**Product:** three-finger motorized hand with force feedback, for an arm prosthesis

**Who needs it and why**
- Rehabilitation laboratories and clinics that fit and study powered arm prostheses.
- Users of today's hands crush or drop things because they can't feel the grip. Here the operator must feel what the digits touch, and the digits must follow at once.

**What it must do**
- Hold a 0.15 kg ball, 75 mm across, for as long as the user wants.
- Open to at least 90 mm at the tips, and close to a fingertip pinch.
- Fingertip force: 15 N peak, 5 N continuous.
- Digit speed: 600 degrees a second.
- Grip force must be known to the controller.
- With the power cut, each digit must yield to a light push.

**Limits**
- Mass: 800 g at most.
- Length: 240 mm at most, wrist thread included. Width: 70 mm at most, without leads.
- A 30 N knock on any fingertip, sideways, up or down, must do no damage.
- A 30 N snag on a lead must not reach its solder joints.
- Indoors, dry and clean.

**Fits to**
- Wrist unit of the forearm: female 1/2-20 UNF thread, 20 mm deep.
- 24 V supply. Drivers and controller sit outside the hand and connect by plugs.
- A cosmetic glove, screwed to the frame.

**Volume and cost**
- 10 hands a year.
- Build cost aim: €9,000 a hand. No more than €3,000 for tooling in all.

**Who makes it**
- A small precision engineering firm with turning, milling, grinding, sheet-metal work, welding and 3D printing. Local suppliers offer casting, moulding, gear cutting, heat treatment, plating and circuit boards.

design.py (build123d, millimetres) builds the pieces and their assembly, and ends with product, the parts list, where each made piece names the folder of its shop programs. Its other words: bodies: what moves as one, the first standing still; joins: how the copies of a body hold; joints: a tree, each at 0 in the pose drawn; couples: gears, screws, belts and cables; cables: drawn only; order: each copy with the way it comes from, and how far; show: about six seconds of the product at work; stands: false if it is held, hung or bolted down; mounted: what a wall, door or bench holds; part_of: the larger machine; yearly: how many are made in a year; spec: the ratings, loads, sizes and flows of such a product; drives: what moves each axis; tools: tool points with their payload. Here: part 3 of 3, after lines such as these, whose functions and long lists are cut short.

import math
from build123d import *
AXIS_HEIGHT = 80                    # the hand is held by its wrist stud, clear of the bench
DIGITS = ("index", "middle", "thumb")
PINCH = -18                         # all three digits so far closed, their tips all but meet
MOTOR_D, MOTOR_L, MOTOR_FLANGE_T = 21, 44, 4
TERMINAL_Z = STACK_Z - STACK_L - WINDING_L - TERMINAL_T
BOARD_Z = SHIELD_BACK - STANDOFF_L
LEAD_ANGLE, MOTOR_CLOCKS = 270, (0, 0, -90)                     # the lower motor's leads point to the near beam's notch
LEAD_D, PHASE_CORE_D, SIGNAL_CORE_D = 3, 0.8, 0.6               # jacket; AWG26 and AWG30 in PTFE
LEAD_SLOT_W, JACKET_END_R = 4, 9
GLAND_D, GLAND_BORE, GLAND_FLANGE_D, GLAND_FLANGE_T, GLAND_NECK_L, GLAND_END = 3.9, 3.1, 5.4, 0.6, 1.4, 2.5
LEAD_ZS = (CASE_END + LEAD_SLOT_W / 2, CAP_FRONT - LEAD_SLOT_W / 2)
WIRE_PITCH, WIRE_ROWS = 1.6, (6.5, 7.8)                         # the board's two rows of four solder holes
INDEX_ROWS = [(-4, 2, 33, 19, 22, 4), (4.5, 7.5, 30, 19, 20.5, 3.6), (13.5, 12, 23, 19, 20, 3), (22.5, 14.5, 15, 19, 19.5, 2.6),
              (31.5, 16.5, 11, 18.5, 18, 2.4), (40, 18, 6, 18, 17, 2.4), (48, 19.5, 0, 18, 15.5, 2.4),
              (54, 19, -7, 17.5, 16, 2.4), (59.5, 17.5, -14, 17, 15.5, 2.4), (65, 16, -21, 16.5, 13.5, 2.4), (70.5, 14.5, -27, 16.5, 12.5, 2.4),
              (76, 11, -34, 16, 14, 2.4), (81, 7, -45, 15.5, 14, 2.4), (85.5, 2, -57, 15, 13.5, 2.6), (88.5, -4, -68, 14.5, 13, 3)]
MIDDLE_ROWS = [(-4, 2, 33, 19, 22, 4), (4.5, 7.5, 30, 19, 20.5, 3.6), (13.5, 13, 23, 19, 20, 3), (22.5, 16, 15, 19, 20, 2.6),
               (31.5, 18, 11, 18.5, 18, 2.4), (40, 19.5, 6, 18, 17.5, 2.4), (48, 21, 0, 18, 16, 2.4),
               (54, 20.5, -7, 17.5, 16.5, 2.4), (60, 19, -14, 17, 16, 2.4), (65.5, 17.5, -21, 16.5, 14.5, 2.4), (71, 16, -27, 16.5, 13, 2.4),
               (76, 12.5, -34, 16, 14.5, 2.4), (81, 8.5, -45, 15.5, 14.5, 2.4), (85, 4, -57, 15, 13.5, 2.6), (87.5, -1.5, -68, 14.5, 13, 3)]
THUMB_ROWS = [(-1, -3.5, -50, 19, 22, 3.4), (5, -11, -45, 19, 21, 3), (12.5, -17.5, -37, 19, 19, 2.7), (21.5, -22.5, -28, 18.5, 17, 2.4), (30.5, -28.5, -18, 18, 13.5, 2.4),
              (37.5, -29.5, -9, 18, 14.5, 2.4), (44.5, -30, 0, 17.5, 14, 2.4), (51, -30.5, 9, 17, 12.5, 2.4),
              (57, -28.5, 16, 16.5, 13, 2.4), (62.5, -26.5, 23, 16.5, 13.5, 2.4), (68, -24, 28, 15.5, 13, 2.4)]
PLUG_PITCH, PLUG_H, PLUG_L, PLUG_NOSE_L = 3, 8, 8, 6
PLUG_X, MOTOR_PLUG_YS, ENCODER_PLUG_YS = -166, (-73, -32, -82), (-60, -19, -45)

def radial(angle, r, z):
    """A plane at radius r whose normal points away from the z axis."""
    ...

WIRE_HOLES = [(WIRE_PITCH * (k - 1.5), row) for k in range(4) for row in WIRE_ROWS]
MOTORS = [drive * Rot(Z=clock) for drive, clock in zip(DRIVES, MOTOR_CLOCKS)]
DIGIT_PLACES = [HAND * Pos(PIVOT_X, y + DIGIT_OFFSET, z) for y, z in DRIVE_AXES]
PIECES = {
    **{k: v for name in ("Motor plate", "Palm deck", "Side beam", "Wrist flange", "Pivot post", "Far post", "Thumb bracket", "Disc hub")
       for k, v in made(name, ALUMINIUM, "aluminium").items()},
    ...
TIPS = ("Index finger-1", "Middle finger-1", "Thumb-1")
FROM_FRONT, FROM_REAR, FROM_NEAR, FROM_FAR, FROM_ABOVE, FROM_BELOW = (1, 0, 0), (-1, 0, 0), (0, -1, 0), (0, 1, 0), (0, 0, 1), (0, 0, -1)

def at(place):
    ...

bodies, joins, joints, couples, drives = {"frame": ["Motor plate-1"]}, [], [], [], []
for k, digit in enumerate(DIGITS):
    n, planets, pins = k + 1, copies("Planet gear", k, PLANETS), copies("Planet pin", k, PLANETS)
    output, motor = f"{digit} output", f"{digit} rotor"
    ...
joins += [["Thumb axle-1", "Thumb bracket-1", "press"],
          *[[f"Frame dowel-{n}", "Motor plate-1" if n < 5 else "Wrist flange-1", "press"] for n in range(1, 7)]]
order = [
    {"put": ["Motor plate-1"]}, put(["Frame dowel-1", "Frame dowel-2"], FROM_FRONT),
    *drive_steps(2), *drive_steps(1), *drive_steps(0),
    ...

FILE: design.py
# Ways of the leads from their glands to their plugs: a first bend (direction from the front, sweep), then x, y and height from the upper drive axes
LEAD_BEND_R, MOTOR_BENDS, ENCODER_BENDS = 9.4, ((105, 75), (-100, 45), (-90, 30)), ((100, 75), (-95, 45), (-90, 45))
MOTOR_WAYS = [[(-53.5, -25.5, -25.5), (-62, -39.5, -25.5), (-74.5, -48, -32), (-89, -54, -40.5), (-135, -70, -68)],
              [(-52, 18.5, -26.5), (-57.5, 21, -33.5), (-67, 14, -42), (-72, -2, -43.5), (-74.5, -12.5, -44), (-92.5, -26.5, -58), (-112.5, -28, -70), (-134.5, -32, -75.5)],
              [(-50.5, -27.5, -29), (-57, -36, -31.5), (-66, -47, -32), (-79, -62, -35), (-134, -80.5, -69)]]
ENCODER_WAYS = [[(-59.5, -26.5, -26), (-70.5, -35.5, -28), (-89.5, -40, -40.5), (-103, -42.5, -47), (-137.5, -55, -66.5)],
                [(-55.5, 19, -25.5), (-63.5, 28.5, -31.5), (-84.5, 27.5, -39), (-114.5, 1.5, -54), (-126, -7.5, -57), (-137, -13.5, -59)],
                [(-56, -26.5, -32), (-64.5, -31.5, -39), (-78.5, -33.5, -45), (-94, -35.5, -52), (-111, -39, -60), (-140.5, -44, -72)]]


def cable(d, finish, points):
    return {"d": d, "finish": finish, "through": [["frame", list(point), list(heading.normalized())] for point, heading in points]}


def lead(motor, k, bend, way, plug_y):
    """The jacketed lead: it leaves its gland square to the motor, bends aside, and enters its plug along -x."""
    start, mouth = (motor * radial(LEAD_ANGLE, r, LEAD_ZS[k]).location for r in (JACKET_END_R, MOTOR_D / 2 + GLAND_END))
    arc = [start, *(mouth * Rot(Z=bend[0]) * Pos(LEAD_BEND_R, 0) * Rot(Y=bend[1] * n / 4) * Pos(-LEAD_BEND_R, 0) for n in range(5))]
    points = [arc[-1].position, *(Vector(x, y, z + AXIS_HEIGHT) for x, y, z in way), Vector(PLUG_X, plug_y, PLUG_H / 2)]
    headings = [*((c - b).normalized() * (b - a).length + (b - a).normalized() * (c - b).length for a, b, c in zip(points, points[1:], points[2:])), Vector(FROM_REAR)]
    return cable(LEAD_D, "black rubber", [*((place.position, place.z_axis.direction) for place in arc), *zip(points[1:], headings)])


def core(motor, d, finish, aside, z, bend, end=None):
    """One core: from the jacket's end, aside of its middle and at z, round a bend (negative: rearward) and on to its end (aside, radius, z)."""
    place = motor * Rot(Z=LEAD_ANGLE)
    inward, along = -place.x_axis.direction, place.z_axis.direction * bend
    spots = [(aside, JACKET_END_R, z), (aside, JACKET_END_R - abs(bend), z + bend), *[end] * bool(end)]
    return cable(d, finish, zip([(place * Pos(r, side, height)).position for side, r, height in spots], (inward, along, along)))


def phase_cores(motor):
    return [core(motor, PHASE_CORE_D, f"{colour} plastic", k * (PHASE_CORE_D + 0.05), LEAD_ZS[0], TERMINAL_Z - LEAD_ZS[0]) for k, colour in zip((-1, 0, 1), ("red", "white", "blue"))]


def signal_cores(motor):
    """Two layers of four, the one bent round the other."""
    pitch = SIGNAL_CORE_D + 0.05
    return [core(motor, SIGNAL_CORE_D, "white plastic", x * pitch / WIRE_PITCH, LEAD_ZS[1] + (0.5 - layer) * pitch, WIRE_ROWS[0] - JACKET_END_R + layer * pitch, (x, row, BOARD_Z))
            for x, row in WIRE_HOLES for layer in [WIRE_ROWS.index(row)]]


# Rails, both from the driver box, which is left out with its fuse and stop button:
#   24 V, 15 A supply -> stop button -> three current-controlled drivers, each 1.4 A rated and 4.3 A for a second; pressed, the digits go limp
#   5 V, 0.3 A from the drivers' logic supply, which stays on -> three encoder boards, 100 mA each at most
# Index, middle and thumb stators: drivers 1 to 3, by Motor plug-1 to -3 and a lead of 3 x AWG26 PTFE (U, V, W), screened from the driver's end
# Index, middle and thumb encoder boards: counter inputs 1 to 3, by Encoder plug-1 to -3 and a lead of 8 x AWG30 (5 V, 0 V, A, B and Z as RS-422 pairs)
# At power-up each driver finds its rotor's angle, and opens its digit at low current until the wheel's lug meets the deck.
# There is no brake, force sensor or fan: force is worked out from current and acceleration.
cables = [wire for k, motor in enumerate(MOTORS) for wire in (
    lead(motor, 0, MOTOR_BENDS[k], MOTOR_WAYS[k], MOTOR_PLUG_YS[k]), *phase_cores(motor),
    lead(motor, 1, ENCODER_BENDS[k], ENCODER_WAYS[k], ENCODER_PLUG_YS[k]), *signal_cores(motor))]

TIP_POINTS = [at(place * Pos(rows[-1][0], 0, rows[-1][1])) for place, rows in zip(DIGIT_PLACES, (INDEX_ROWS, MIDDLE_ROWS, THUMB_ROWS))]
KNOCK = 30      # newtons on a fingertip, an estimate; the drive gives 18. Sideways it puts 250 N on a finger's bearings, and 135 N on the thumb's

product = {
    "name": "Three-finger haptic prosthetic hand", "yearly": 10, "pieces": PIECES, "bodies": bodies, "joins": joins, "joints": joints, "couples": couples,
    "drives": drives, "cables": cables, "order": order,
    "tools": [{"on": name, "at": tip, "payload_kg": 0.15} for name, tip in zip(TIPS, TIP_POINTS)],
    "show": [{"move": {"index": 34, "middle": 34, "thumb": 21}, "seconds": 1.2}, {"move": {"index": PINCH, "middle": PINCH, "thumb": PINCH}, "seconds": 1.4},
             {"move": {"index": 25}, "seconds": 0.7}, {"move": {"index": PINCH, "middle": 25}, "seconds": 0.8}, {"move": {"middle": PINCH, "thumb": 15}, "seconds": 0.8},
             {"move": {"index": 0, "middle": 0, "thumb": 0}, "seconds": 1}],
    "stands": False, "mounted": ["Wrist flange-1"], "part_of": "prosthetic forearm with its socket, drivers and haptic controller",
    "spec": {"grams": 700, "volts": 24,
             "mates": [["Wrist flange-1", "1/2-20"]],
             "loads": [*({"joint": digit, "newton_metres": drive["peak"]} for digit, drive in zip(DIGITS, drives)),
                       *({"on": name, "newtons": KNOCK, "way": list(way), "at": tip} for name, tip in zip(TIPS, TIP_POINTS) for way in (FROM_NEAR, FROM_FAR, FROM_ABOVE, FROM_BELOW))]},
}
